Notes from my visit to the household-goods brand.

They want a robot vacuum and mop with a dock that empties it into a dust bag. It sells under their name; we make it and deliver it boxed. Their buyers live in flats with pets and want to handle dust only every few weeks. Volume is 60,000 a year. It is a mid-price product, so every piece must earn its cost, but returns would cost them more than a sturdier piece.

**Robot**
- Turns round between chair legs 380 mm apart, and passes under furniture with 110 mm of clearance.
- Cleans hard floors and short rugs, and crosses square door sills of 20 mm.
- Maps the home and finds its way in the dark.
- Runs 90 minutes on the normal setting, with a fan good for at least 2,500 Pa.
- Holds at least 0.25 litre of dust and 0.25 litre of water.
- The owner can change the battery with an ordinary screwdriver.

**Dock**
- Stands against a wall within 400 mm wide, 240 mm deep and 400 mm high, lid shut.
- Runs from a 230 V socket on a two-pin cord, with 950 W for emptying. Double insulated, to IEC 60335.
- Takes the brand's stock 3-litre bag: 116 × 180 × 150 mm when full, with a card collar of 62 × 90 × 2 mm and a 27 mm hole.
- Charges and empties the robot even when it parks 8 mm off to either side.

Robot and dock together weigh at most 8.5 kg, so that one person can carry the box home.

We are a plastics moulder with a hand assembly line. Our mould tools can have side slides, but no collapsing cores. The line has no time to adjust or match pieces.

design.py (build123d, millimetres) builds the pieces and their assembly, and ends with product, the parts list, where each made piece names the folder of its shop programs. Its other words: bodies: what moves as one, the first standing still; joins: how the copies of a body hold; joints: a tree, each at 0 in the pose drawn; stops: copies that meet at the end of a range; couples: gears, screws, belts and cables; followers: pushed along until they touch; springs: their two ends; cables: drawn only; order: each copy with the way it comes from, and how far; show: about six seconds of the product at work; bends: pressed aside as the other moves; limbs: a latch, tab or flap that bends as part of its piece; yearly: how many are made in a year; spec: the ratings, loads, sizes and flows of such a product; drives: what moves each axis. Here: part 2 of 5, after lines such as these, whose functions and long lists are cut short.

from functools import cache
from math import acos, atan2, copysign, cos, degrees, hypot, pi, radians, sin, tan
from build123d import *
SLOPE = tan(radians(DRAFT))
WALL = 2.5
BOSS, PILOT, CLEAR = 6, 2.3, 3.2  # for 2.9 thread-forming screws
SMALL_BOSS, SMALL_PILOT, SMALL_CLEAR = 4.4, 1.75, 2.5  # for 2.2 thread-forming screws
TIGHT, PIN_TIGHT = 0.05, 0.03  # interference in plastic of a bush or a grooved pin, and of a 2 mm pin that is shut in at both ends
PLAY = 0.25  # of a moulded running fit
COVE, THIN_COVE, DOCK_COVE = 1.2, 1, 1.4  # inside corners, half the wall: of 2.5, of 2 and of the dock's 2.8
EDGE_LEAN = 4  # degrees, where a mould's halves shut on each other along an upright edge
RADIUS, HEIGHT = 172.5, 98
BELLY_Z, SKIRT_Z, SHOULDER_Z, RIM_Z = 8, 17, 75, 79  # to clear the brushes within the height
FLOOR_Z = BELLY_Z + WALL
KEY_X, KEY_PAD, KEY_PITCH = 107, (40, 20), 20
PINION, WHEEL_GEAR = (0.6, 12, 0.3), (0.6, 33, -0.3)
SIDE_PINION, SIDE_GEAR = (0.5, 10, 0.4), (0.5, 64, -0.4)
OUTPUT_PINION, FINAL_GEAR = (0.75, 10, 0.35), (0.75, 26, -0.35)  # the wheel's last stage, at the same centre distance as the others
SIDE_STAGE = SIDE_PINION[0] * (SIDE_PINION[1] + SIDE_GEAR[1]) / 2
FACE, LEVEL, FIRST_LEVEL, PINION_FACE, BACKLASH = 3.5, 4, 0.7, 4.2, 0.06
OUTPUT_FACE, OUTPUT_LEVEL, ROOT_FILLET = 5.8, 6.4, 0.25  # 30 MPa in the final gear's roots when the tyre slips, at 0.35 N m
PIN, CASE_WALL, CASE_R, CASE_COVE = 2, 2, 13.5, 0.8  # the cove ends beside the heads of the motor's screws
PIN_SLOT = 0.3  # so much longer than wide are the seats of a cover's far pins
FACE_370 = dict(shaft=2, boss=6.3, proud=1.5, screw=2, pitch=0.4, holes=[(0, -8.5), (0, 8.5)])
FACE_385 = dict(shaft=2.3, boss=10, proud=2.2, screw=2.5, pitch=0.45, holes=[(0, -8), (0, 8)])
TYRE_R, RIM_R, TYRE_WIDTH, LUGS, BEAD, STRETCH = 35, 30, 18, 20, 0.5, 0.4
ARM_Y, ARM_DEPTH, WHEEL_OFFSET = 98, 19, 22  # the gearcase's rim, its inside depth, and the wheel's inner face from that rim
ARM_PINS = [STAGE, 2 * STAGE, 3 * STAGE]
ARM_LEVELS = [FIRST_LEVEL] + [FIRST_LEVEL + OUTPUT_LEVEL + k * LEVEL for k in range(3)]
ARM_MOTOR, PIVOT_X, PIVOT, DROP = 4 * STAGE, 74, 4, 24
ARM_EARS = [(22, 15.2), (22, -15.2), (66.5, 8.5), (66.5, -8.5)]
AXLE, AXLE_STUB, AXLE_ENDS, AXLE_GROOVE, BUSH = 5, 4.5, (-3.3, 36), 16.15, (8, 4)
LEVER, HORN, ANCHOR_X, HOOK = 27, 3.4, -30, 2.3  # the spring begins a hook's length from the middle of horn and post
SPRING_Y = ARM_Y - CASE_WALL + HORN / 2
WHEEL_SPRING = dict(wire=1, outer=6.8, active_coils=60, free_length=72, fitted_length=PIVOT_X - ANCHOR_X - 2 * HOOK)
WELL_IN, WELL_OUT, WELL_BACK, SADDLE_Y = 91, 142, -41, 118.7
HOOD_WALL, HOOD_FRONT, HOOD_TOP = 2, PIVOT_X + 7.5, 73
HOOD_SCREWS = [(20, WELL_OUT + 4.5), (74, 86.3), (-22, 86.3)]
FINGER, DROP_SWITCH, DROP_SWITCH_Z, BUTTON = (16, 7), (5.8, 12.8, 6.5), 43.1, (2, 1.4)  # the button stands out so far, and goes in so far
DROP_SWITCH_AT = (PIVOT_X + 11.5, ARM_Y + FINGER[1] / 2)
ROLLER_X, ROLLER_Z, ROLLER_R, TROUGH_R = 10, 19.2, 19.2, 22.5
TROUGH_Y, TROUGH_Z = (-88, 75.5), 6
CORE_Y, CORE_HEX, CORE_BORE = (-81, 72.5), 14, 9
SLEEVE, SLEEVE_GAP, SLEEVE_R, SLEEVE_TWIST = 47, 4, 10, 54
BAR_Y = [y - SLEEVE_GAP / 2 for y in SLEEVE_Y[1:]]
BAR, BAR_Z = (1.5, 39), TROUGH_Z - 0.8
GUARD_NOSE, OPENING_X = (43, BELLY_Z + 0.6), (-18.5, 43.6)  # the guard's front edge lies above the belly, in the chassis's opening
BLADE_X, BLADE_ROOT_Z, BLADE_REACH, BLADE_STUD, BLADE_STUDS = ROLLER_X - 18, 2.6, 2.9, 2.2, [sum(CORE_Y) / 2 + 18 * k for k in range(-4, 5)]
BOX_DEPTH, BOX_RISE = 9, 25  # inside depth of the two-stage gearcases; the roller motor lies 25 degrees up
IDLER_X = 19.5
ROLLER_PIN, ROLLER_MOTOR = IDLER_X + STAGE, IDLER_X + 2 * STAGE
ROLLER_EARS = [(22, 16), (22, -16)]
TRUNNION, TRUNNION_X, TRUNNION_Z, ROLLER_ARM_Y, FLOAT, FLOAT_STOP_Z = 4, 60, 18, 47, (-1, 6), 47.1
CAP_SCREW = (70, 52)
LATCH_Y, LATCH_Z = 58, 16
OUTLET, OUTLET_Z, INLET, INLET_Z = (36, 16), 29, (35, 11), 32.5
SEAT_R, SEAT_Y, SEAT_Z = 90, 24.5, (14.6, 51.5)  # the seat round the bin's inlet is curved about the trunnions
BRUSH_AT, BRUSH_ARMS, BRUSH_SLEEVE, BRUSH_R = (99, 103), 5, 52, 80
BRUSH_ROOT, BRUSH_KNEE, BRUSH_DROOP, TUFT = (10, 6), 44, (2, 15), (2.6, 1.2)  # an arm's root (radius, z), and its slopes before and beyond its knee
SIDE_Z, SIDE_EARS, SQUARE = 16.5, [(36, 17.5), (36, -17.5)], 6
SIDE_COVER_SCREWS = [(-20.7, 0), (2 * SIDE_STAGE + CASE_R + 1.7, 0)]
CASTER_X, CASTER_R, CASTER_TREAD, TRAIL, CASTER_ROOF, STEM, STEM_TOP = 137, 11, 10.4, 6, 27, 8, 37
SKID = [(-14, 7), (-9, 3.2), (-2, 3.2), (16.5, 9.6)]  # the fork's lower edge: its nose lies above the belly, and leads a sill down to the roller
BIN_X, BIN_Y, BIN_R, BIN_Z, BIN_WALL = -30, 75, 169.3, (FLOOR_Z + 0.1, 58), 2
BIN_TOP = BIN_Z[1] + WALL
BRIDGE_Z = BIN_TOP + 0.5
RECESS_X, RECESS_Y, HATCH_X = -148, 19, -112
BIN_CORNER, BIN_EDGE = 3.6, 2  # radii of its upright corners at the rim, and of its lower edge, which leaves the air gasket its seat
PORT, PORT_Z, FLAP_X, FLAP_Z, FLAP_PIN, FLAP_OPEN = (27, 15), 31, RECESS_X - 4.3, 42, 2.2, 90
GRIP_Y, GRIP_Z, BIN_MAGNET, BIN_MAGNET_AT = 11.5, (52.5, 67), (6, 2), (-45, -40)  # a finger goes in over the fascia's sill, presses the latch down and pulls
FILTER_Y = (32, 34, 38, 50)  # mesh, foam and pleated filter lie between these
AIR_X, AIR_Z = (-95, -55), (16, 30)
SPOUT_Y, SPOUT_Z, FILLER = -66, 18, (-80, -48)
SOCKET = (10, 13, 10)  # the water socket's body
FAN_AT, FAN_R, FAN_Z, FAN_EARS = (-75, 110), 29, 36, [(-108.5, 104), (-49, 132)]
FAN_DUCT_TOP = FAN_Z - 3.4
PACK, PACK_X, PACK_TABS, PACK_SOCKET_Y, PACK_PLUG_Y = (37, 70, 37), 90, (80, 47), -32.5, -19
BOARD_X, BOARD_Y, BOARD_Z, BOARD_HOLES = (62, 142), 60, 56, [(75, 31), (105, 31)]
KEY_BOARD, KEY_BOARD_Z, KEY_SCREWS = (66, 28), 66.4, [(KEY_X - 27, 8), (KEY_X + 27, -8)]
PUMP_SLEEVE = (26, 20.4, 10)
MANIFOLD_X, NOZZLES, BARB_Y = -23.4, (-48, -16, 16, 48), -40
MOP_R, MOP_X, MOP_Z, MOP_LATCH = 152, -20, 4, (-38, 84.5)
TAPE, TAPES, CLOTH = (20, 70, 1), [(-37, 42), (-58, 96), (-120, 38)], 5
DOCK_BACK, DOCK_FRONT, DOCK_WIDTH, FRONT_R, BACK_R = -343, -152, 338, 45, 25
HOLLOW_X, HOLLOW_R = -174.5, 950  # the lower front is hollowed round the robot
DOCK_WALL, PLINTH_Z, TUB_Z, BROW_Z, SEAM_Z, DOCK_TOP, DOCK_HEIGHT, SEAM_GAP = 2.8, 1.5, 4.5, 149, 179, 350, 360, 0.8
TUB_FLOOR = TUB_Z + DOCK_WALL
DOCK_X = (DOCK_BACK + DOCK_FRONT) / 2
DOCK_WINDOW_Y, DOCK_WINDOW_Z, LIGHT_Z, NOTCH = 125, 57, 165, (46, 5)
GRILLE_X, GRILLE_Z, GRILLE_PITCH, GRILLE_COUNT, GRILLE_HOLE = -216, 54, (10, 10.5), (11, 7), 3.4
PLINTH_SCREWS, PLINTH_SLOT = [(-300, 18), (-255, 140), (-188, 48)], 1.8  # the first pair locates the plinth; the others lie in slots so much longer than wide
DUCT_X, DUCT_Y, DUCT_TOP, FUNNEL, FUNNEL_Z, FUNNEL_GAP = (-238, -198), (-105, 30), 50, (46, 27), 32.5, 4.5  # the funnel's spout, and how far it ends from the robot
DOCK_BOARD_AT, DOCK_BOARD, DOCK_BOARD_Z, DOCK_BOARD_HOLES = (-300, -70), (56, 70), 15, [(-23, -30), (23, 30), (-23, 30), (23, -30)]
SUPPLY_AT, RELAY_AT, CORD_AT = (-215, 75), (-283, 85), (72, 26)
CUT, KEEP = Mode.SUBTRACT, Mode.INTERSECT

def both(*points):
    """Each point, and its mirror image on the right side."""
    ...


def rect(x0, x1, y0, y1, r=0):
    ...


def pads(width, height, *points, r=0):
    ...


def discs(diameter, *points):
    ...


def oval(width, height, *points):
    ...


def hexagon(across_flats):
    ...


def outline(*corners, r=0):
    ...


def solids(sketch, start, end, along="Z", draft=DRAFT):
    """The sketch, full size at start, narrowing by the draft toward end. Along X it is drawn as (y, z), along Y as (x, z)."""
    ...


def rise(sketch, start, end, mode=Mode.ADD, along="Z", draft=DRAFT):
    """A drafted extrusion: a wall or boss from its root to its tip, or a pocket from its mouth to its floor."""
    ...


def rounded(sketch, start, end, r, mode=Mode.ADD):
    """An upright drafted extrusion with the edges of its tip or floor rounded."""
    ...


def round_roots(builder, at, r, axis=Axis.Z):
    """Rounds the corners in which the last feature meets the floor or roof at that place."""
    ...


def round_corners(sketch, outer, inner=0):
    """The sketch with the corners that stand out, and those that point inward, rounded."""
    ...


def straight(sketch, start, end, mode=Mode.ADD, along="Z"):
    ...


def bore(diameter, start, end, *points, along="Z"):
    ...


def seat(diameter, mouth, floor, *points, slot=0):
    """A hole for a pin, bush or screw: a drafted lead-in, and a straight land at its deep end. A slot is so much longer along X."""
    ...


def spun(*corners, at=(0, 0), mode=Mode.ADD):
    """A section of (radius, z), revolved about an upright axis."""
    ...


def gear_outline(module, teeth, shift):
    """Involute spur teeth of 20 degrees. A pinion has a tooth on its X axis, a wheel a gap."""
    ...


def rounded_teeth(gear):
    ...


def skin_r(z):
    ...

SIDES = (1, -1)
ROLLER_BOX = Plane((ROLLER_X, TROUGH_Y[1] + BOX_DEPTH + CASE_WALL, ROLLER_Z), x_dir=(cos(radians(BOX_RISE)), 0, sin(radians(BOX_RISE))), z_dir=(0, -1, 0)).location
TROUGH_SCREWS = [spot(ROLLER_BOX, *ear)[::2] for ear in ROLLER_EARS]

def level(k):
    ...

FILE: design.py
def make_output_gear():
    with BuildPart() as gear:
        straight(rounded_teeth(OUTPUT_PINION), 0, OUTPUT_LEVEL)
        straight(gear_outline(*WHEEL_GEAR), OUTPUT_LEVEL, OUTPUT_LEVEL + FACE)
        bore(PIN + 0.2, 0, OUTPUT_LEVEL + FACE)
    return gear.part


def make_final_gear():
    with BuildPart() as gear:
        straight(rounded_teeth(FINAL_GEAR), 0, OUTPUT_FACE)
        for face, floor in ((0, 1.6), (OUTPUT_FACE, OUTPUT_FACE - 1.6)):
            rise(discs(13) - discs(9), face, floor, CUT, draft=3)
        bore(AXLE - 0.14, 0, OUTPUT_FACE)
    return gear.part


def make_idler_gear():
    with BuildPart() as gear:
        straight(gear_outline(*WHEEL_GEAR), 0, FACE)
        bore(PIN + 0.2, 0, FACE)
    return gear.part


def make_roller_gear():
    """Its journal runs in the gearcase. Its short, tapered hexagon drives the roller's core, and lets the roller swing down and out."""
    shoulder = ROLLER_BOX.position.Y - CORE_Y[1] - 1 - FIRST_LEVEL
    with BuildPart() as gear:
        straight(gear_outline(*WHEEL_GEAR), 0, FACE)
        straight(discs(4), 0, -2.5)
        rise(discs(11.1), FACE, shoulder)
        straight(hexagon(CORE_BORE - 0.2), shoulder, shoulder + 2.6)
        rise(hexagon(CORE_BORE - 0.2), shoulder + 2.6, shoulder + 6, draft=9)
        rise(discs(4.8), shoulder + 6, FACE - 1, CUT)
    return gear.part


def make_brush_gear():
    """Its journal runs in the cover; its square carries the side brush."""
    with BuildPart() as gear:
        straight(gear_outline(*SIDE_GEAR), 0, FACE)
        rise(discs(3), FACE, BOX_DEPTH + 0.9)
        rise(discs(8), 0, -5.7)
        rise(pads(SQUARE, SQUARE, r=1.4), -5.7, -10.7)
        bore(SMALL_PILOT, -10.7, 1.5)
    return gear.part


def stadium(length, inset=0):
    return oval(length + 2 * (CASE_R - inset), 2 * (CASE_R - inset), (length / 2, 0))


def side_outline(inset=0):
    with BuildSketch() as sketch:
        add(oval(SIDE_STAGE + 2 * (19 - inset), 2 * (19 - inset), (SIDE_STAGE / 2, 0)))
        add(oval(SIDE_STAGE + 2 * (CASE_R - inset), 2 * (CASE_R - inset), (1.5 * SIDE_STAGE, 0)))
    return sketch.sketch


def case_features(outside, inside, depth, motor_x, pins, motor=FACE_370):
    """The cup of a gearcase, with the motor's seat and a boss for each gear pin (x, z of the boss's tip)."""
    rise(outside, 0, depth + CASE_WALL)
    rounded(inside, 0, depth, CASE_COVE, CUT)
    bore(motor["boss"] + 0.2, depth, depth + CASE_WALL, (motor_x, 0))
    bore(motor["screw"] + 0.2, depth, depth + CASE_WALL, *[(motor_x + x, y) for x, y in motor["holes"]])
    for x, tip in pins:
        rise(discs(5, (x, 0)), depth, tip)
        seat(PIN - PIN_TIGHT, tip, depth + 1, (x, 0))


def cover_features(outside, lip, pins, slotted=()):
    """The cover of a gearcase, with a lip that locates it and a boss for each gear pin."""
    straight(outside, -CASE_WALL, 0)
    straight(lip, 0, 0.5)
    for x, tip in pins:
        rise(discs(5, (x, 0)), 0, tip)
        seat(PIN + 0.05, tip, -1.05, (x, 0), slot=PIN_SLOT * (x in slotted))


# ---------------------------------------------------------------- Wheel modules

def make_wheel_gearcase():
    top = ARM_DEPTH + CASE_WALL
    with BuildPart() as case:
        rise(discs(SMALL_BOSS + 0.6, *ARM_EARS), 0, 5)
        rise(discs(8, (PIVOT_X, 0)), 0, SADDLE_Y - 0.3 - ARM_Y)
        rise(rect(ARM_MOTOR + CASE_R - 1, PIVOT_X - 3, -1.6, 1.6), 0, top - 1)
        rise(outline(*both((PIVOT_X + 3, 2.2)), *both((PIVOT_X + FINGER[0], 1.2))[::-1]), 0, FINGER[1])
        case_features(stadium(ARM_MOTOR), stadium(ARM_MOTOR, CASE_WALL), ARM_DEPTH, ARM_MOTOR, [(x, z + FACE + 0.2) for x, z in zip(ARM_PINS, ARM_LEVELS[1:])])
        rise(discs(BUSH[0] + 3.6), ARM_DEPTH, top - BUSH[1])
        seat(BUSH[0] - TIGHT, top, top - BUSH[1])
        seat(PIVOT - TIGHT, 0, SADDLE_Y - 0.3 - ARM_Y, (PIVOT_X, 0))
        seat(SMALL_PILOT, 0, 5, *ARM_EARS)
    return case.part


def make_right_gear_cover():
    """The pin next to the motor locates it; the two with long seats in the case, and the pivot, enter slots along their line."""
    with BuildPart() as cover:
        cover_features(stadium(ARM_MOTOR), stadium(ARM_MOTOR, 2.15) - stadium(ARM_MOTOR, 3.3), [(x, z - 0.2) for x, z in zip(ARM_PINS, ARM_LEVELS)], ARM_PINS[:2])
        straight(discs(SMALL_BOSS + 1.6, *ARM_EARS), -CASE_WALL, 0)
        # The lever ends in a horn, in line with the spring, whose hook lies in the notch
        horn = [(4, -9), (4, -2.4), (1.6, -0.6), (1.6, 0.6), (3.4, 2.2), (3.4, 4), (0.2, 4), (-1.6, 0.6), (-1.6, -3.6), (-7.6, -9)]
        straight(outline((ARM_MOTOR, -4), (PIVOT_X + 4, -4), (PIVOT_X + 4, LEVER - 9), (PIVOT_X - 7.6, LEVER - 9), (ARM_MOTOR, 8)), -CASE_WALL, 0)
        straight(Pos(PIVOT_X, LEVER) * outline(*horn), -CASE_WALL, HORN - CASE_WALL)
        rise(discs(7, (PIVOT_X, 0)), -CASE_WALL, WELL_IN + WALL + 0.1 - ARM_Y)
        straight(discs(BUSH[0] + 3.6), -CASE_WALL, 0.5 - BUSH[1])
        seat(BUSH[0] - TIGHT, 0.5 - BUSH[1], 0)
        seat(PIVOT + 0.05, WELL_IN + WALL + 0.1 - ARM_Y, 0, (PIVOT_X, 0), slot=PIN_SLOT)
        bore(SMALL_CLEAR, -CASE_WALL, 0, *ARM_EARS)
    return cover.part


def make_left_gear_cover():
    with BuildPart() as cover:
        add(make_right_gear_cover())
        mirror(about=Plane.XZ, mode=Mode.REPLACE)
    return cover.part


AXLE_R, RING_SEAT = (AXLE - 0.06) / 2, (4, 0.75)
AXLE_KNURLS = [(FIRST_LEVEL, FIRST_LEVEL + OUTPUT_FACE), (WHEEL_OFFSET + 2, AXLE_ENDS[1] - 1)]


def make_wheel_axle():
    """Knurled under gear and wheel; the wheel's end is stepped down, so that its knurl passes the bush. The groove takes a DIN 6799 ring, size 4."""
    r, stub_r, (start, end), groove_r, groove_end = AXLE_R, AXLE_STUB / 2, AXLE_ENDS, RING_SEAT[0] / 2, AXLE_GROOVE + RING_SEAT[1]
    with BuildPart() as axle:
        spun((0, start), (r - 0.4, start), (r, start + 0.4), (r, AXLE_GROOVE), (groove_r, AXLE_GROOVE), (groove_r, groove_end), (r, groove_end), (r, WHEEL_OFFSET - 0.4), (stub_r, WHEEL_OFFSET),
             (stub_r, end - 0.4), (stub_r - 0.4, end), (0, end))
    return axle.part


def make_wheel():
    half = TYRE_WIDTH / 2
    with BuildPart() as wheel:
        for side in SIDES:
            rise(discs(2 * RIM_R), 0, side * half, draft=1)
            rise(discs(2 * (RIM_R + BEAD)), 0, side * 1.2, draft=15)
            rounded(discs(2 * RIM_R - 4.6), side * half, side * 1, THIN_COVE, CUT)
        for root, tip in ((-1, -half), (1, half - 2)):
            rise(discs(11), root, tip)
            round_roots(wheel, root, THIN_COVE)
        for k in range(3):
            for side in SIDES:
                rise(Rot(0, 0, 60 * k) * pads(2 * RIM_R - 2.5, 1.4), side * 1, side * (half - 3))
        seat(AXLE_STUB - 0.08, -half, half - 3.8)
    return wheel.part


def make_tyre():
    """Stretched 1.4 % over the rim, whose bead bites into it."""
    half = TYRE_WIDTH / 2
    with BuildPart() as tyre:
        straight(discs(2 * TYRE_R) - discs(2 * (RIM_R - STRETCH)), -half, half)
        chamfer(tyre.edges().filter_by(GeomType.CIRCLE).group_by(SortBy.RADIUS)[-1], 0.8)
        # Two staggered rows of lugs
        for side, start in ((1, 0.25), (-1, 0.75)):
            with BuildSketch() as grooves:
                with PolarLocations(TYRE_R, LUGS, 360 * start / LUGS):
                    Rectangle(3.6, 3.6)
            rise(grooves.sketch, side * half, side * 0.5, CUT)
    return tyre.part


def make_wheel_spring():
    return coil(WHEEL_SPRING)


def coil(spring):
    with BuildPart() as tube:
        straight(discs(spring["outer"]) - discs(spring["outer"] - 2 * spring["wire"]), 0, spring["fitted_length"])
    return tube.part


def hood_outline(inset):
    back, step, front = WELL_BACK + inset, 39 - inset, HOOD_FRONT - inset
    inner, saddle, outer = WELL_IN + inset, SADDLE_Y + HOOD_WALL - inset, WELL_OUT - inset
    return round_corners(outline((back, inner), (front, inner), (front, saddle), (step, saddle), (step, outer), (back, outer)), HOOD_WALL + 1.5 - inset, THIN_COVE + inset)


def motor_window():
    return solids(rect(35.5, PIVOT_X - 6, SADDLE_Y - 2.5, SADDLE_Y + 5), TYRE_R, TYRE_R + CASE_R + 1, draft=EDGE_LEAN)[0]


def hood_core():
    """All that lies inside the middle of a wheel housing's walls, in its openings and under the switch's pocket."""
    with BuildPart() as core:
        straight(pads(2 * RADIUS, 4 * RADIUS), TYRE_R, 0)
        rise(hood_outline(1.5), TYRE_R, HOOD_TOP - 1.4)
        add(motor_window())
        rise(pads(DROP_SWITCH[0] + 6.2, DROP_SWITCH[1] + 4.2, DROP_SWITCH_AT), DROP_SWITCH_Z, TYRE_R, draft=-EDGE_LEAN)
        straight(discs(PIVOT + PLAY, (PIVOT_X, TYRE_R)), WELL_IN - 1, SADDLE_Y + 4, along="Y")
    return core.part


def make_left_wheel_housing():
    stop_z, (switch_x, switch_y) = TYRE_R + CASE_R, DROP_SWITCH_AT
    with BuildPart() as housing:
        rounded(hood_outline(0), TYRE_R, HOOD_TOP, THIN_COVE + HOOD_WALL)
        straight(pads(7, 9, *[(x, y + (-1.2 if y > WELL_OUT else 1.2)) for x, y in HOOD_SCREWS], r=1.5), TYRE_R, TYRE_R + WALL)
        # The switch's pocket, and the way for the arm's finger under it
        rise(pads(DROP_SWITCH[0] + 3.8, DROP_SWITCH[1] + 3.8, DROP_SWITCH_AT), DROP_SWITCH_Z - 1.5, DROP_SWITCH_Z + DROP_SWITCH[2])
        rise(pads(DROP_SWITCH[0] + 0.25, DROP_SWITCH[1] + 0.25, DROP_SWITCH_AT), DROP_SWITCH_Z + DROP_SWITCH[2], DROP_SWITCH_Z, CUT)
        rise(pads(16, FINGER[1] + 1.4, (switch_x - 1, switch_y)), TYRE_R, DROP_SWITCH_Z, CUT)
        rounded(hood_outline(HOOD_WALL), TYRE_R, HOOD_TOP - 1.8, THIN_COVE, CUT)
        # The arm's upper stop, and the slot through which the spring is hooked on once the pivot is shut in
        rise(pads(12, 2, (0, ARM_Y + 12)) + pads(2, 9, (0, ARM_Y + 12)), HOOD_TOP - 1.8, stop_z)
        straight(rect(ANCHOR_X - 5, PIVOT_X + 4, SPRING_Y - 3.8, SPRING_Y + 3.8, 1), HOOD_TOP - 2, HOOD_TOP, CUT)
        add(motor_window(), mode=CUT)
        bore(PIVOT + PLAY, WELL_IN - 1, SADDLE_Y + 4, (PIVOT_X, TYRE_R), along="Y")
        bore(CLEAR, TYRE_R, TYRE_R + WALL, *HOOD_SCREWS)
    return housing.part


def make_right_wheel_housing():
    with BuildPart() as housing:
        add(make_left_wheel_housing())
        mirror(about=Plane.XZ, mode=Mode.REPLACE)
    return housing.part


# ---------------------------------------------------------------- Roller module

def trough_section(r, bottom):
    lean = (ROLLER_Z - bottom) * 0.02
    with BuildSketch() as sketch:
        Polygon((ROLLER_X - r - lean, bottom), (ROLLER_X + r + lean, bottom), (ROLLER_X + r - 0.02 * r, ROLLER_Z + r), (ROLLER_X - r + 0.02 * r, ROLLER_Z + r), align=None)
        fillet(sketch.vertices().group_by(Axis.Y)[-1], r - 2)
    return sketch.sketch


def outlet_core():
    return solids(pads(*OUTLET, (0, OUTLET_Z), r=3), -18, ROLLER_X - 12, "X")


def make_roller_housing():
    (y0, y1), skirt = TROUGH_Y, TROUGH_R + 0.25
    with BuildPart() as room:
        straight(trough_section(TROUGH_R - 2, TROUGH_Z - 1), y0, y1, along="Y")
        rise(rect(-30, 50, y0 + 2, y1 - 2), TROUGH_Z - 1, 50, KEEP)
        fillet([edge for end in (0, -1) for edge in room.faces().sort_by(Axis.Y)[end].edges().sort_by(Axis.Z)[1:]], THIN_COVE)
    with BuildPart() as housing:
        straight(trough_section(TROUGH_R, TROUGH_Z), y0 - 1, y1 + 1, along="Y")
        rise(rect(-30, 50, y0, y1), TROUGH_Z, 50, KEEP)
        straight(pads(OUTLET[0] + 3.6, OUTLET[1] + 3.6, (0, OUTLET_Z), r=4.8), -18, ROLLER_X - 5, along="X")
        fillet(housing.edges(Select.NEW), THIN_COVE)
        # Arms with trunnions; their heels are the lower stop of the float
        for side in SIDES:
            rise(rect(ROLLER_X + 20, TRUNNION_X + 8, side * (ROLLER_ARM_Y - 1.6), side * (ROLLER_ARM_Y + 1.6)), FLOOR_Z + 0.29, TRUNNION_Z + 4.5)
            fillet(housing.edges(Select.NEW).sort_by(SortBy.LENGTH)[-2:], THIN_COVE)
            straight(rect(OPENING_X[1] + 4.4, TRUNNION_X + 9, side * (ROLLER_ARM_Y - 2), side * (ROLLER_ARM_Y + 2)), FLOOR_Z, FLOOR_Z + 1.4, CUT)
            straight(discs(TRUNNION, (TRUNNION_X, TRUNNION_Z)), side * ROLLER_ARM_Y, side * (CAP_SCREW[1] + 2.5), along="Y")
        # Ledges for the guard's latches, and lugs for the gearcase
        rise(pads(2 * skirt + 2, 9, *both((ROLLER_X, LATCH_Y))), TROUGH_Z, LATCH_Z)
        for (x, z), root in zip(TROUGH_SCREWS, (TROUGH_Z + 24, ROLLER_Z - 9)):
            rise(rect(x - (2.3 if z > ROLLER_Z else 5), x + 2.3, y1 - 8, y1 + 0.3), root, z + 2.3)
        straight(rect(-30, 50, y1, y1 + 2), 0, 50, CUT)
        add(room.part, mode=CUT)
        add(outlet_core(), mode=CUT)
        bore(SMALL_PILOT, y1, y1 - 7.5, *TROUGH_SCREWS, along="Y")
        # The roller's ends come up into these notches
        with BuildSketch() as notch:
            add(discs(12.3, (ROLLER_X, ROLLER_Z)))
            Polygon((ROLLER_X - 6.4, TROUGH_Z - 1), (ROLLER_X + 6.4, TROUGH_Z - 1), (ROLLER_X + 6.15, ROLLER_Z), (ROLLER_X - 6.15, ROLLER_Z), align=None)
        straight(notch.sketch, y0 - 1, y1 + 1, CUT, "Y")
    return housing.part


def make_roller_gearcase():
    top = BOX_DEPTH + CASE_WALL
    with BuildPart() as case:
        rise(discs(5.8, *ROLLER_EARS), 0, top)
        case_features(stadium(ROLLER_MOTOR), stadium(ROLLER_MOTOR, CASE_WALL), BOX_DEPTH, ROLLER_MOTOR, [(IDLER_X, level(0) + FACE + 0.2), (ROLLER_PIN, level(1) + FACE + 0.2)], FACE_385)
        rise(discs(15), BOX_DEPTH, level(0) + FACE + 0.2)
        rise(discs(11.1 + PLAY), level(0) + FACE, top, CUT)
        rise(discs(SMALL_CLEAR + 2 * top * SLOPE, *ROLLER_EARS), top, 0, CUT)
    return case.part


def make_roller_gear_cover():
    with BuildPart() as cover:
        cover_features(stadium(ROLLER_MOTOR), stadium(ROLLER_MOTOR, 2.15) - stadium(ROLLER_MOTOR, 3.3), [(IDLER_X, 0.5), (ROLLER_PIN, 0.5)])
        straight(discs(6.4, *ROLLER_EARS), -CASE_WALL, 0)
        straight(discs(8), 0, 0.5)
        bore(4 + PLAY, -CASE_WALL, 0.5)
        bore(SMALL_CLEAR, -CASE_WALL, 0, *ROLLER_EARS)
    return cover.part


def make_roller_core():
    with BuildPart() as core:
        straight(hexagon(CORE_HEX) - hexagon(CORE_BORE), 0, CORE_Y[1] - CORE_Y[0])
    return core.part


def twisted(section):
    return [Solid.extrude_linear_with_rotation(face, (0, 0, 0), (0, 0, SLEEVE), SLEEVE_TWIST) for face in section.faces()]


def make_roller_sleeve():
    """Rubber sleeve with two helical blades, stretched 3.5 % over the core."""
    with BuildPart() as sleeve:
        straight(discs(2 * SLEEVE_R), 0, SLEEVE)
        add(twisted(pads(ROLLER_R - SLEEVE_R + 0.9, 1.4, *[(side * (ROLLER_R + SLEEVE_R - 1) / 2, 0) for side in SIDES])))
        straight(hexagon(CORE_HEX - 0.5), 0, SLEEVE, CUT)
    return sleeve.part


def make_bristle_strip():
    with BuildPart() as strip:
        add(twisted(rect(-1.3, 1.3, SLEEVE_R + 0.03, ROLLER_R - 0.1)))
    return strip.part


def make_roller_plug():
    """Closes the core's idle end; its stub takes a 683 bearing."""
    with BuildPart() as plug:
        straight(discs(17), -1.5, 0)
        rise(hexagon(CORE_BORE + 0.06), 0, 10)
        straight(discs(4.2), -1.5, -3.3)
        straight(discs(3.02), -3.3, -6.2)
        rise(discs(5.6), 10, 0.5, CUT)
    return plug.part


def make_bearing_cap():
    """Seat for a 683 bearing, 3 x 7 x 3."""
    with BuildPart() as cap:
        straight(discs(17), 0, -1.4)
        rise(discs(12.1), -1.4, -4.4)
        bore(7 - 0.03, 0, -3)
        bore(5, -3, -3.4)
    return cap.part


def latch_prism(at, way, width, corners):
    """A section of (distance from the latch's face, z), drawn across the latch."""
    face, middle, out = (at[0], at[1], way[0]) if way[0] else (at[1], at[0], way[1])
    return solids(outline(*[(face + out * u, z) for u, z in corners]), middle - width / 2, middle + width / 2, "Y" if way[0] else "X", 0)[0]


def latch_taper(at, root, catch, width):
    return solids(pads(width + 0.2, width + 0.2, at), root - 3, catch + 4, draft=EDGE_LEAN)[0]


def latch_core(at, way, root, catch, width):
    """The window under a barb, through which the mould forms it."""
    low, high = root - 3, catch + 0.8
    return latch_prism(at, way, 2 * width, [(-0.15, low), (1.2 + (high - low) * tan(radians(EDGE_LEAN)), low), (1.2, high), (-0.15, high)]) & latch_taper(at, root, catch, width)


def latch(at, way, root, catch, width):
    """An upright snap arm whose barb points the given way. The barb catches 0.6 deep, and its 45 degree back lets go at some 14 N."""
    add(latch_core(at, way, root, catch, width), mode=CUT)
    add(latch_prism(at, way, 2 * width, [(-0.15, root), (-1.75, root), (-1.3, catch + 3), (-0.3, catch + 3)]) & solids(pads(width, width, at), root, catch + 4)[0])
    add(latch_prism(at, way, 2 * width, [(-0.15, root), (-1, root), (-1, catch + 3), (-0.3, catch + 3), (0.7, catch + 1), (0.7, catch + 0.65), (0, catch - 0.05)]) & latch_taper(at, root, catch, width))


GUARD_LATCHES = [((ROLLER_X + side * (TROUGH_R + 1.35), y), (-side, 0), TROUGH_Z, LATCH_Z + 0.05, 7) for side in SIDES for y in (LATCH_Y, -LATCH_Y)]


def make_guard_bar():
    return pin(*BAR)


GUARD_BARS = [Plane((ROLLER_X - BAR[1] / 2, y, BAR_Z), x_dir=(0, 1, 0), z_dir=(1, 0, 0)).location for y in BAR_Y]
GUARD_RAMP = [(ROLLER_X + 25.5, TROUGH_Z - WALL), GUARD_NOSE]
GUARD_MOUTH = (ROLLER_X - 15, ROLLER_X + 15, CORE_Y[0] - 0.5, CORE_Y[1])


def make_roller_guard(bars=True):
    """Moulded over its two bars. Its front slopes up as a skid, which lifts the frame over a sill."""
    (y0, y1), under, (nose_x, nose_z) = TROUGH_Y, TROUGH_Z - WALL, GUARD_NOSE
    with BuildPart() as guard:
        straight(outline((ROLLER_X - 26, under), *GUARD_RAMP, (nose_x, nose_z + 1), (nose_x - 1.8, nose_z + 1), (ROLLER_X + 26.4, TROUGH_Z), (ROLLER_X - 26, TROUGH_Z)), y0, y1, along="Y")
        straight(pads(BAR[1] + 1.8, 3.6, *[(ROLLER_X, y) for y in BAR_Y], r=0.8), TROUGH_Z, TROUGH_Z + 1)
        straight(rect(*GUARD_MOUTH, 1), under, TROUGH_Z + 1, CUT)
        if bars:
            add([place * make_guard_bar() for place in GUARD_BARS], mode=CUT)
        bore(BLADE_STUD, under, TROUGH_Z, *[(BLADE_X, y) for y in BLADE_STUDS])
        for sizes in GUARD_LATCHES:
            latch(*sizes)
        # This tongue holds the bearing cap up
        rise(rect(ROLLER_X - 6, ROLLER_X + 6, y0 + 0.2, y0 + 2), TROUGH_Z, ROLLER_Z - 6.1)
    return guard.part


def make_floor_blade():
    """Shuts the nozzle's rear edge to the floor, and scoops grit into the roller. Its studs are pulled through the guard."""
    under, r = TROUGH_Z - WALL, BLADE_STUD / 2
    with BuildPart() as blade:
        section = outline((-2.5, under), (-2.5, BLADE_ROOT_Z), (-0.8, BLADE_ROOT_Z), (BLADE_REACH - 0.5, 0), (BLADE_REACH + 0.5, 0), (0.8, BLADE_ROOT_Z), (2.5, BLADE_ROOT_Z), (2.5, under))
        straight(section, *GUARD_MOUTH[2:], along="Y")
        for y in BLADE_STUDS:
            spun((0, under), (r, under), (r, TROUGH_Z), (r + 0.5, TROUGH_Z), (r + 0.5, TROUGH_Z + 0.5), (r - 0.3, TROUGH_Z + 1.8), (0, TROUGH_Z + 1.8), at=(0, y))
    return blade.part


def make_pivot_cap():
    with BuildPart() as cap:
        rise(rect(-4.5, CAP_SCREW[0] - TRUNNION_X + 3, -3, 3, 1), 0, 3.4)
        bore(TRUNNION + PLAY, -4, 4, along="Y")
        straight(rect(5, 14, -4, 4), 1.8, 3.4, CUT)
        bore(SMALL_CLEAR, 0, 3.4, (CAP_SCREW[0] - TRUNNION_X, 0))
    return cap.part


def bellows(size, r, stations, plane, grow=0):
    """The bore of a soft duct along the plane's normal; stations are (z, how far it is widened there)."""
    return Solid.make_loft([plane.offset(z) * pads(size[0] + 2 * (g + grow), size[1] + 2 * (g + grow), r=r + g + grow).wire() for z, g in stations], ruled=True)


BELLOWS_WALL = 1.2
INLET_BELLOWS = ((OUTLET[0] + 2.8, OUTLET[1] + 2.8), 4.4, [(0, 0), (4.5, 0), (7, 1.6), (9.5, 0), (10.3, 0), (12.8, 1.8), (18, 1.8)], Plane.XY)
INLET_DUCT = Plane((-14, 0, OUTLET_Z), x_dir=(0, -1, 0), z_dir=(-1, 0, 0)).location


def about_trunnions(r):
    return solids(discs(2 * r, (TRUNNION_X, TRUNNION_Z)), -2 * SEAT_Y, 2 * SEAT_Y, "Y", 0)[0]


def make_inlet_duct():
    """Stretched over the roller housing's outlet. Its lip is curved like the bin's seat, so it presses 0.5 all round, however the frame floats."""
    with BuildPart() as duct:
        add(bellows(*INLET_BELLOWS, BELLOWS_WALL))
        add(bellows(*INLET_BELLOWS), mode=CUT)
        add(INLET_DUCT.inverse() * about_trunnions(SEAT_R + 0.5), mode=KEEP)
    return duct.part


# ---------------------------------------------------------------- Side brushes and caster

def make_side_gearcase():
    with BuildPart() as case:
        straight(pads(8, 10, *[(x, 0.9 * y) for x, y in SIDE_EARS], r=2), 0, 1.6)
        rise(discs(SMALL_BOSS + 0.6, *SIDE_COVER_SCREWS), 0, 5)
        case_features(side_outline(), side_outline(1.8), BOX_DEPTH, 2 * SIDE_STAGE, [(SIDE_STAGE, level(1) + FACE + 0.2)])
        bore(3 + 0.15, BOX_DEPTH, BOX_DEPTH + CASE_WALL)
        bore(CLEAR, 0, 2, *SIDE_EARS)
        seat(SMALL_PILOT, 0, 5, *SIDE_COVER_SCREWS)
    return case.part


def make_side_gear_cover():
    with BuildPart() as cover:
        cover_features(side_outline(), side_outline(1.95) - side_outline(3.1), [(SIDE_STAGE, 0.5)])
        straight(pads(8, 10, *[(x, 0.9 * y) for x, y in SIDE_EARS], r=2) + discs(SMALL_BOSS + 1.6, *SIDE_COVER_SCREWS), -CASE_WALL, 0)
        rise(discs(12), 0.5, -4.8)
        straight(discs(25.2) - discs(22.6), -CASE_WALL, -CASE_WALL - 1.5)
        rise(discs(8 + PLAY), 0.5, -4.8, CUT)
        bore(CLEAR, -CASE_WALL, 0, *SIDE_EARS)
        bore(SMALL_CLEAR, -CASE_WALL, 0, *SIDE_COVER_SCREWS)
    return cover.part


KNEE_Z = BRUSH_ROOT[1] - (BRUSH_KNEE - BRUSH_ROOT[0]) * tan(radians(BRUSH_DROOP[0]))
BRUSH_RAYS = [Rot(0, 0, 360 * k / BRUSH_ARMS) * Pos(BRUSH_KNEE, 0, KNEE_Z) * Rot(0, BRUSH_DROOP[1], 0) for k in range(BRUSH_ARMS)]


def make_bristle_tuft(free=False):
    """Straight when free, with its tip 5 mm under the floor; in place, the floor bends it up."""
    (width, thick), held, length, droop = TUFT, BRUSH_SLEEVE - BRUSH_KNEE, BRUSH_R - BRUSH_KNEE, radians(BRUSH_DROOP[1])
    landing, bend = (KNEE_Z - thick / 2) / sin(droop), 0 if free else droop
    with BuildPart() as tuft:
        with BuildSketch(Plane.XZ):
            with BuildLine():
                if free:
                    Line((0, 0), (length, 0))
                else:
                    FilletPolyline((0, 0), (landing, 0), (landing + (length - landing) * cos(bend), (length - landing) * sin(bend)), radius=40)
            trace(line_width=thick)
        extrude(amount=5, both=True)
        straight(outline((0, -width / 2), (held, -width / 2), (length, -4.5), (length, 4.5), (held, width / 2), (0, width / 2)), -5, 10, KEEP)
    return tuft.part


def make_side_brush():
    """Driven by its square, so that its screw carries no torque. Its arms run flat under the chassis, and their ends aim the tufts into the floor."""
    held, droop = BRUSH_SLEEVE - BRUSH_KNEE, radians(BRUSH_DROOP[1])
    with BuildPart() as arm:
        with BuildSketch(Plane.XZ):
            with BuildLine():
                FilletPolyline(BRUSH_ROOT, (BRUSH_KNEE, KNEE_Z), (BRUSH_KNEE + held * cos(droop), KNEE_Z - held * sin(droop)), radius=6)
            trace(line_width=2.8)
        extrude(amount=4, both=True)
        straight(outline((BRUSH_ROOT[0], -3.2), (BRUSH_SLEEVE + 1, -2.3), (BRUSH_SLEEVE + 1, 2.3), (BRUSH_ROOT[0], 3.2)), 0, BELLY_Z, KEEP)
        add(BRUSH_RAYS[0] * solids(rect(0, held + 1, -TUFT[0] / 2, TUFT[0] / 2), -TUFT[1] / 2, TUFT[1] / 2, draft=0)[0], mode=CUT)
    with BuildPart() as brush:
        rise(discs(22), 4.5, 7.6)
        rise(discs(13), 7.6, SIDE_Z - 5)
        with PolarLocations(0, BRUSH_ARMS):
            add(arm.part)
        rise(pads(SQUARE + 0.1, SQUARE + 0.1, r=1.4), SIDE_Z - 5, SIDE_Z - 10, CUT)
        bore(SMALL_CLEAR, 4, 7)
    return brush.part

def make_caster_fork():
    top = CASTER_ROOF - 1
    with BuildPart() as fork:
        straight(discs(37), top - WALL, top)
        straight(discs(12), top, CASTER_ROOF)
        rise(discs(STEM + 0.1), CASTER_ROOF, STEM_TOP + 0.2)
        (tail, _), (_, low), _, (nose, _) = SKID
        rise(rect(tail, nose, -9, 9) - rect(tail - 1, nose - WALL, -6.2, 6.2), top - WALL, low)
        straight(outline((tail, 0), (nose, 0), *SKID[::-1]), -10, 10, CUT, "Y")
        bore(PILOT, STEM_TOP + 0.2, top - 1)
        bore(3 - TIGHT, -10, 10, (-TRAIL, CASTER_R), along="Y")
    return fork.part


def make_caster_roller():
    side, hub = CASTER_TREAD / 2, CASTER_TREAD / 2 + 0.6
    with BuildPart() as roller:
        with BuildSketch(Plane.XZ):
            with BuildLine():
                ThreePointArc((CASTER_R - 1.5, -side), (CASTER_R, 0), (CASTER_R - 1.5, side))
                Polyline((CASTER_R - 1.5, side), (7.8, side), (7.6, 1.2), (3.8, 1.2), (3.6, hub), (1.6, hub), (1.6, -hub), (3.6, -hub), (3.8, -1.2), (7.6, -1.2), (7.8, -side), (CASTER_R - 1.5, -side))
            make_face()
        revolve(axis=Axis.Z)
    return roller.part


# ---------------------------------------------------------------- Bin, air and water

def bin_outline(inset=0, right=-BIN_Y, left=BIN_Y):
    """So far inside the bin's walls, between two sides."""
    with BuildSketch() as sketch:
        Circle(BIN_R - inset)
        add(rect(-RADIUS, BIN_X - inset, right + inset, left - inset), mode=KEEP)
        add(rect(-RADIUS, RECESS_X + inset, -RECESS_Y - inset, RECESS_Y + inset), mode=CUT)
    return round_corners(sketch.sketch, BIN_CORNER - inset, THIN_COVE + inset)


def tank_outline(inset):
    return bin_outline(inset, left=-RECESS_Y)


def bin_ports():
    """Inlet and water spout at the front, emptying port at the rear, clean air at the left."""
    return {"+X": solids(pads(*INLET, (0, INLET_Z), r=3), BIN_X + 7, BIN_X - 3, "X", 0) + solids(discs(3.5, (SPOUT_Y, SPOUT_Z)), BIN_X + 7, BIN_X - 3, "X", 0),
            "-X": solids(pads(*PORT, (0, PORT_Z), r=3), RECESS_X - 1, RECESS_X + 3, "X", 0),
            "+Y": solids(rect(*AIR_X, *AIR_Z, 3), BIN_Y + 1, BIN_Y - 3, "Y", 0)}


def make_bin():
    """Dust on the left and water on the right, 0.3 l each."""
    floor, partition = BIN_Z[0] + BIN_WALL, rect(HATCH_X - 1.4, HATCH_X, FILTER_Y[0] - 2, BIN_Y)
    # The corner beside the inlet stays square, as the seat of its flap
    dust_room = round_corners(bin_outline(BIN_WALL, right=-RECESS_Y - BIN_WALL) - partition, COVE + 0.3) + rect(BIN_X - 8, BIN_X - BIN_WALL, -RECESS_Y, 0)
    with BuildPart() as hollow:
        rise(rect(BIN_X, BIN_X + 8, BIN_WALL - SEAT_Y, SEAT_Y - BIN_WALL), SEAT_Z[1], SEAT_Z[1] - 8, draft=2)
        add(about_trunnions(SEAT_R + BIN_WALL), mode=CUT)
    with BuildPart() as duct_seat:
        rise(rect(BIN_X - 1.5, BIN_X + 8, -SEAT_Y, SEAT_Y), *SEAT_Z[::-1])
        add([about_trunnions(SEAT_R), hollow.part], mode=CUT)
    with BuildPart() as box:
        rounded(bin_outline(), BIN_Z[1], BIN_Z[0], BIN_EDGE)
        rounded(tank_outline(BIN_WALL), BIN_Z[1], floor, THIN_COVE, CUT)
        rounded(dust_room, BIN_Z[1], floor, THIN_COVE, CUT)
        # Ribs that the filters stand between
        rise(pads(5, 1.9, *[(x, y) for x in (BIN_X - 3.6, HATCH_X + 2) for y in (FILTER_Y[0] - 1, FILTER_Y[3] + 1)]), floor, BIN_Z[1] - 5)
        rise(discs(7, (SPOUT_Y, SPOUT_Z)), BIN_X - 1, BIN_X + 6, along="X")
        add(duct_seat.part)
        # This lug keeps the emptying flap's pin in its slots
        rise(pads(12, 2, (0, FLAP_Z)), RECESS_X + 1, FLAP_X + FLAP_PIN / 2 + 0.15, along="X")
        add([port for ports in bin_ports().values() for port in ports], mode=CUT)
        # This corner leads in along the air gasket
        rise(outline((BIN_X - 5.5, BIN_Y + 0.3), (BIN_X + 1, BIN_Y - 1.9), (BIN_X + 1, BIN_Y + 0.3)), BIN_Z[0], AIR_Z[1] + 6, CUT)
    return box.part


LATCH_X, LATCH_WEB_X, LATCH_T, LATCH_PAD_Z, LATCH_HALF, LATCH_CATCH = -168.1, RECESS_X - 1.5, 1.6, 49.8, 14, 1


def make_tank_lid():
    """Welded on. Its cranked tongue is a finger pad between two barbs, which latch the bin behind the top shell's bridge and let go at 7 N."""
    z, low, web, top = BIN_Z[1], LATCH_PAD_Z - LATCH_T, LATCH_WEB_X, BRIDGE_Z + LATCH_CATCH
    with BuildPart() as tongue:
        straight(outline((RECESS_X + 1, z), (web, z), (web - 0.5, low), (LATCH_X, low), (LATCH_X, LATCH_PAD_Z), (web - 0.4 - LATCH_T, LATCH_PAD_Z), (web + 0.1 - LATCH_T, z + LATCH_T), (RECESS_X + 1, z + LATCH_T)),
                 -LATCH_HALF, LATCH_HALF, along="Y")
        rise(rect(LATCH_X - 1, RECESS_X + 2, -LATCH_HALF, LATCH_HALF), z + LATCH_T, low, KEEP)
        rise(pads(7, 1.8, *both((LATCH_X + 3.5, LATCH_HALF - 1.1))), LATCH_PAD_Z, top)
        straight(outline((LATCH_X + 0.9, top), (LATCH_X + 8, top), (LATCH_X + 8, top - 4)), -LATCH_HALF, LATCH_HALF, CUT, "Y")
    with BuildPart() as lid:
        straight(bin_outline() - rect(HATCH_X - 0.7, 0, -RECESS_Y - 1, RADIUS), z, BIN_TOP)
        straight(tank_outline(BIN_WALL + 0.15) - tank_outline(BIN_WALL + 1.35), z, z - 1.5)
        add(tongue.part)
        straight(discs(BIN_MAGNET[0] + 3.2, BIN_MAGNET_AT), z, z - 1.2)
        bore(BIN_MAGNET[0] + 0.15, BIN_TOP, BIN_TOP - BIN_MAGNET[1] - 0.1, BIN_MAGNET_AT)
        straight(rect(HATCH_X - 2.2, HATCH_X, 0.1 - RECESS_Y, FILTER_Y[0] - 2.1), z, z - 3)
        straight(discs(23, FILLER), z, z - 2.5)
        straight(pads(10, 8, (FILLER[0] + 12, FILLER[1]), r=2), BIN_TOP, BIN_TOP - 1.2, CUT)
        bore(20.6, BIN_TOP, BIN_TOP - 1.2, FILLER)
        bore(16, BIN_TOP, z - 3, FILLER)
    return lid.part


def hatch_opening(inset, r=0):
    return rect(HATCH_X + inset, BIN_X - BIN_WALL - inset, -RECESS_Y + inset, BIN_Y - BIN_WALL - inset, r)


def make_hatch_seal():
    """Squeezed 23 % between the hatch's lip and the bin."""
    right_half = hatch_opening(-0.3, 0.5) & rect(-RADIUS, 0, -BIN_Y, 0)
    return sheet(hatch_opening(-0.3, BIN_CORNER - BIN_WALL + 0.3) + right_half - hatch_opening(1, 1), 2.8)


def make_bin_hatch():
    """Lifted by the tab at its front; its cross rib presses on the filter's seal."""
    z = BIN_Z[1]
    with BuildPart() as hatch:
        straight(bin_outline() & rect(HATCH_X - 0.4, 0, -RECESS_Y - 0.7, RADIUS), z, BIN_TOP)
        straight(pads(6, 24, (BIN_X, 0), r=2), z, BIN_TOP)
        straight(hatch_opening(1, 1) - hatch_opening(2.5), z, z - 3)
        straight(rect(HATCH_X + 2, BIN_X - BIN_WALL - 2, FILTER_Y[2] + 5, FILTER_Y[2] + 7), z, z - 3)
    return hatch.part


def make_filler_plug():
    """Its hole vents the tank, which the pump needs."""
    with BuildPart() as plug:
        spun((0.7, 0), (9.3, 0), (9.3, -1.2), (8.3, -1.2), (8.3, -4.2), (7.5, -5), (6.3, -5), (6.3, -1.6), (0.7, -1.6))
    return plug.part


FILTER = (BIN_X - HATCH_X - BIN_WALL - 1.2, BIN_Z[1] - BIN_Z[0] - BIN_WALL - 3)


def make_mesh_screen():
    with BuildPart() as screen:
        straight(pads(*FILTER, r=COVE), 0, FILTER_Y[1] - FILTER_Y[0])
        straight(pads(1.6, 14, *[(3.2 * k, side * 9) for k in range(-10, 11) for side in SIDES]), 0, 2, CUT)
    return screen.part


def sheet(sketch, thickness):
    with BuildPart() as part:
        straight(sketch, 0, thickness)
    return part.part


def make_foam_filter():
    return sheet(pads(*FILTER, r=1), FILTER_Y[2] - FILTER_Y[1])


CARTRIDGE = (FILTER[0] - 3.4, FILTER[1] - 4)


def make_filter_seal():
    """A band round the pleated filter, squeezed by a third against walls, floor and hatch."""
    return sheet(pads(CARTRIDGE[0] + 6, CARTRIDGE[1] + 6, r=2.3) - pads(*CARTRIDGE), 6)


def make_inlet_flap():
    """Glued along its top edge."""
    return sheet(pads(INLET[0] + 2.4, INLET[1] + 10, r=3), 0.5)


TUNNEL, TUNNEL_Z, FLAP_SLOT_X = (32.6, 23), FUNNEL_Z, FLAP_X - FLAP_PIN / 2 - 0.1


def tunnel_core():
    return solids(pads(*TUNNEL, (0, TUNNEL_Z), r=0.6), -RADIUS - 0.5, FLAP_SLOT_X, "X")


def make_bin_fascia():
    """Its chin gives the dock's funnel a seat all round the tunnel; its sill is the bin's grip."""
    bin_r = lambda z: BIN_R + 0.05 - (BIN_Z[1] - z) * SLOPE
    chin_y, chin_z = 35, SKIRT_Z - 4
    with BuildPart() as fascia:
        spun((bin_r(chin_z), chin_z), (skin_r(chin_z), chin_z), (skin_r(BIN_TOP), BIN_TOP), (bin_r(BIN_TOP), BIN_TOP))
        edge = [(chin_y, chin_z), (chin_y + 4, SKIRT_Z), (BIN_Y + 0.3, SKIRT_Z), (BIN_Y + 0.3, HEIGHT)]
        straight(outline(*edge, *[(-y, z) for y, z in edge[::-1]]), -RADIUS - 1, -100, KEEP, "X")
        rise(pads(TUNNEL[0] + 4, TUNNEL[1] + 4, (0, TUNNEL_Z), r=2), -RADIUS + 2.4, RECESS_X - 0.05, along="X")
        fillet(fascia.edges(Select.NEW).filter_by(lambda edge: hypot(*tuple(edge @ 0.5)[:2]) < BIN_R), THIN_COVE)
        add(tunnel_core(), mode=CUT)
        rise(pads(TUNNEL[0] - 0.2, TUNNEL[1] - 0.2, (0, TUNNEL_Z), r=0.4), RECESS_X, FLAP_SLOT_X, CUT, "X")
        rise(pads(TUNNEL[0] + 6, FLAP_PIN + 0.4, (0, FLAP_Z)), RECESS_X, FLAP_SLOT_X, CUT, "X")
        straight(rect(-GRIP_Y, GRIP_Y, GRIP_Z[0], HEIGHT, 3), -RADIUS - 1, -160, CUT, "X")
    return fascia.part


FLAP_PLATE, FLAP_SPAN, FLAP_SEAL = (1.75, 3.35), (-19.9, -1.4), 1.5  # the plate's faces and edges from its pin
# 2.1 N mm a radian: 2.6 N mm on the shut flap, and 5.9 on the open one, which 1.4 kPa of the dock's suction overcome
FLAP_SPRING = dict(wire=0.4, mean=3, turns=12, pitch=0.42, leg=9, splay=1, preload=70, start=9.8)
FLAP_WRAP = 360 * FLAP_SPRING["turns"] + 90 - FLAP_SPRING["splay"]
FLAP_COIL = FLAP_SPRING["pitch"] * FLAP_WRAP / 360


def make_emptying_flap():
    """Its pin lies in slots between fascia and bin; the heels of its ribs stop it at the tunnel's roof."""
    (back, front), (low, high) = FLAP_PLATE, FLAP_SPAN
    with BuildPart() as flap:
        straight(rect(-15.7, 15.7, low, high, 1), back, front, along="X")
        straight(discs(FLAP_PIN), -18, 18, along="Y")
        rib = outline((0, FLAP_PIN / 2), (0, 0), (-1.85, -6), (-1.85, -8), (back, -14), (back, high), (front, high))
        for side in SIDES:
            straight(rib, side * 7, side * 8.6, along="Y")
    return flap.part


def make_flap_seal():
    return sheet(rect(-15.4, 15.4, FLAP_SPAN[0] + 0.1, FLAP_SPAN[1] - 0.2, 1), FLAP_SEAL)


def make_flap_spring():
    """One leg bears on the tunnel's roof, and one on the flap's back."""
    wire, r, leg, splay = FLAP_SPRING["wire"], FLAP_SPRING["mean"] / 2, FLAP_SPRING["leg"], FLAP_SPRING["splay"]
    with BuildPart() as spring:
        straight(discs(2 * r + wire) - discs(2 * r - wire), -wire / 2, FLAP_COIL + wire / 2, along="Y")
        add(Rot(0, splay, 0) * solids(discs(wire - 0.01, (0, r)), 0, -leg, "X", 0)[0])
        straight(discs(wire - 0.01, (r, FLAP_COIL)), 0, -leg)
    return spring.part


def fan_duct_outline(inset):
    return discs(52 - 2 * inset, FAN_AT) + rect(AIR_X[0] - 3 + inset, AIR_X[1] + 3 - inset, BIN_Y + WALL + inset, FAN_AT[1])


def fan_duct_mouth():
    return solids(rect(AIR_X[0] - 1, AIR_X[1] + 1, BIN_Y - 1, BIN_Y + WALL + 6), FLOOR_Z, FAN_DUCT_TOP - 2.3, draft=EDGE_LEAN)[0]


def make_fan_duct():
    with BuildPart() as duct:
        rise(fan_duct_outline(0), FLOOR_Z, FAN_DUCT_TOP)
        fillet(duct.edges().group_by(Axis.Z)[-1].sort_by(Axis.Y)[1:], THIN_COVE + 2)
        rounded(round_corners(fan_duct_outline(2), COVE + 0.3), FLOOR_Z, FAN_DUCT_TOP - 2, THIN_COVE, CUT)
        add(fan_duct_mouth(), mode=CUT)
        bore(26, FAN_DUCT_TOP - 2, FAN_DUCT_TOP, FAN_AT)
    return duct.part


def make_fan_mount():
    return sheet(discs(50) - discs(27), 4)


def make_air_gasket():
    return sheet(pads(50, 23.4, r=1) - pads(AIR_X[1] - AIR_X[0], AIR_Z[1] - AIR_Z[0], r=3), 4)


def spout_core():
    """A lead-in, and a bore 0.5 under the tank's spout."""
    return Solid.revolve(outline((-30, 0), (-30, 3.7), (0.2, 3.7), (1.6, 3.2), (8.6, 3.2), (8.6, 0)).face(), 360, Axis.X)


def make_water_socket():
    """Takes the tank's spout, with its shoulders behind the bay's wall; the nipple takes a hose of 4 x 2.5."""
    with BuildPart() as block:
        length, width, height = SOCKET
        rise(rect(0, length, -5.05, 5.05) + rect(WALL, length, -width / 2, width / 2), -height / 2, height / 2)
        rise(discs(3.4, (7.4, 0)), 5, 12)
        add(spout_core(), mode=CUT)
        bore(1.7, 12, 0, (7.4, 0))
    return block.part


def make_pump_sleeve():
    """Squeezed 18 % between the pump and its ring."""
    return sheet(discs(PUMP_SLEEVE[0]) - discs(PUMP_SLEEVE[1]), PUMP_SLEEVE[2])


def make_manifold():
    """Welded over the four nozzles in the chassis floor."""
    with BuildPart() as manifold:
        rise(oval(6.2, 2 * NOZZLES[-1] + 8), 0, 4.5)
        rise(discs(3.4, (0, BARB_Y)), 4.5, 11)
        rise(oval(3, 2 * NOZZLES[-1] + 4.8), 0, 3, CUT)
        bore(1.6, 3, 11, (0, BARB_Y))
    return manifold.part


def mop_outline(inset=0):
    with BuildSketch() as sketch:
        Circle(MOP_R - inset)
        add(outline((-RADIUS, -RADIUS), *[(x - inset, -y + inset) for x, y in ((-42, RADIUS), (-42, 90), (MOP_X, 90))], *[(x - inset, y - inset) for x, y in ((MOP_X, 90), (-42, 90), (-42, RADIUS))], (-RADIUS, RADIUS)), mode=KEEP)
    return sketch.sketch


MOP_LATCHES = [((MOP_LATCH[0], side * (MOP_LATCH[1] + 0.75)), (0, side), MOP_Z + WALL, LATCH_Z + 2.05, 12) for side in SIDES]


def tape_seats():
    return solids(pads(TAPE[0] + 0.6, TAPE[1] + 0.6, *both(*TAPES), r=3), MOP_Z, MOP_Z + TAPE[2], draft=0)


def make_mop_plate():
    """The hook tapes lie flush in it, so that it backs the whole cloth."""
    with BuildPart() as plate:
        rise(mop_outline(), MOP_Z, BELLY_Z - 0.05)
        straight(mop_outline(1.4), MOP_Z + WALL, BELLY_Z, CUT)
        straight(pads(1.2, 190, (-70, 0), (-105, 0)), MOP_Z + WALL, BELLY_Z - 0.05)
        add(tape_seats(), mode=CUT)
        bore(3, MOP_Z, BELLY_Z, *[(MANIFOLD_X - 0.5, y) for y in NOZZLES])
        for sizes in MOP_LATCHES:
            latch(*sizes)
    return plate.part


def make_mop_cloth():
    """A millimetre thicker than the room under the plate: it takes 5 N of the robot's weight, and the wheels then press by their springs."""
    with BuildPart() as cloth:
        with BuildSketch() as cut:
            add(mop_outline())
            fillet(cut.vertices(), 4)
        extrude(amount=CLOTH)
    return cloth.part


# ---------------------------------------------------------------- Boards

def main_board_outline():
    (x0, x1), y = BOARD_X, BOARD_Y
    return [(x0, -y), (x1 - 10, -y), (x1, 10 - y), (x1, y - 10), (x1 - 10, y), (x0, y)]


# Keyed sockets round each board's edge: the edge, the place along it, the series and the ways. Sockets that take the same plug have the same pin-out.
MAIN_SOCKETS = {
    "charge": ("-X", 43, "PH", 2), "roller": ("-X", 18, "XH", 2), "keys": ("-X", 6.5, "GH", 5), "laser": ("-X", -5.5, "GH", 6), "battery": ("-X", PACK_PLUG_Y, "Micro-Fit", 3), "speaker": ("-X", -43, "ZH", 2),
    "rear receivers": ("-X", 31, "GH", 4), "bin": ("-X", -33, "GH", 3),
    "fan": ("+Y", 70, "XH", 4), "left drop": ("+Y", 81.5, "GH", 3), "left wheel": ("+Y", 94.5, "PH", 6), "left side": ("+Y", 107.5, "GH", 2), "left cliff": ("+Y", 116, "GH", 3),
    "pump": ("-Y", 70, "PH", 3), "right drop": ("-Y", 81.5, "GH", 3), "right wheel": ("-Y", 94.5, "PH", 6), "right side": ("-Y", 107.5, "GH", 2), "right cliff": ("-Y", 116, "GH", 3),
    "left bumper": ("+X", 43, "GH", 3), "left front cliff": ("+X", 30, "GH", 3), "receiver": ("+X", 15, "GH", 4), "wall": ("+X", -15, "GH", 3), "right front cliff": ("+X", -30, "GH", 3), "right bumper": ("+X", -43, "GH", 3)}
KEY_SOCKETS = {"keys": ("-X", -5, "GH", 5)}
DOCK_SOCKETS = {"supply": ("+Y", 12, "PH", 2), "relay": ("+Y", 1.5, "ZH", 2), "sensors": ("+Y", -10, "GH", 4),
                "contacts": ("+X", 17, "PH", 3), "left beacon": ("+X", 5, "GH", 2), "right beacon": ("+X", -5, "GH", 2), "lamp": ("+X", -15, "GH", 2)}


def board(sketch, holes):
    with BuildPart() as part:
        straight(sketch, 0, 1.6)
        bore(2.7, 0, 1.6, *holes)
    return part.part


def make_main_board():
    """The hole at its edge takes the peg of the battery's socket."""
    return board(outline(*main_board_outline()) - discs(3, (BOARD_X[0] + 5.15, PACK_PLUG_Y)), both(*BOARD_HOLES))


def make_key_board():
    return board(pads(*KEY_BOARD), [(x - KEY_X, y) for x, y in KEY_SCREWS])


def make_dock_board():
    return board(pads(*DOCK_BOARD), DOCK_BOARD_HOLES)


# ---------------------------------------------------------------- Dock

def dock_outline(inset, hollow=False):
    with BuildSketch() as sketch:
        add(rect(DOCK_BACK + inset, DOCK_FRONT - inset, -DOCK_WIDTH / 2 + inset, DOCK_WIDTH / 2 - inset))
        if hollow:
            add(discs(2 * (HOLLOW_R + inset), (HOLLOW_X + HOLLOW_R, 0)), mode=CUT)
        fillet(sketch.vertices().filter_by_position(Axis.X, DOCK_X, 0), FRONT_R - inset)
        fillet(sketch.vertices().filter_by_position(Axis.X, DOCK_BACK - 1, DOCK_X), BACK_R - inset)
    return sketch.sketch


def tub_inset(z):
    return (SEAM_Z - z) * SLOPE


def grille(side):
    (across, up), (columns, rows) = GRILLE_PITCH, GRILLE_COUNT
    holes = [(GRILLE_X - (c + odd / 2) * across, GRILLE_Z + (r + odd / 2) * up) for odd in (0, 1) for c in range(columns - odd) for r in range(rows - odd)]
    return solids(discs(GRILLE_HOLE, *holes), side * (DOCK_WIDTH / 2 + 1), side * (DOCK_WIDTH / 2 - 5), "Y", 0)


def dock_openings():
    """Window, funnel and status light at the front; the cord at the back."""
    front = solids(rect(-DOCK_WINDOW_Y, DOCK_WINDOW_Y, DOCK_WINDOW_Z, BROW_Z) + pads(FUNNEL[0] + 7, FUNNEL[1] + 7, (0, FUNNEL_Z), r=10), DOCK_FRONT, HOLLOW_X - 5, "X", 0)
    return {"+X": front + solids(discs(2.6, (0, LIGHT_Z)), DOCK_FRONT + 1, DOCK_FRONT - 4, "X", 0), "-X": solids(discs(10, CORD_AT), DOCK_BACK, DOCK_BACK + 5, "X", 0), "+Y": grille(1), "-Y": grille(-1)}


def tub_room(inset, mode):
    """All that lies so far inside the lower shell's wall, under its brow."""
    brow = BROW_Z + DOCK_WALL
    rise(dock_outline(DOCK_WALL + inset + tub_inset(brow), True), brow, TUB_FLOOR, mode)


def plinth_holes(width):
    """Round at the pair of screws that locates the plinth; at the others slots, which point at that pair and take up unlike shrinkage."""
    (middle, _), *far = PLINTH_SCREWS
    with BuildSketch() as sketch:
        add(discs(width, *both(PLINTH_SCREWS[0])))
        for x, y in both(*far):
            with Locations((x, y)):
                SlotOverall(width + PLINTH_SLOT, width, rotation=degrees(atan2(y, x - middle)))
    return sketch.sketch
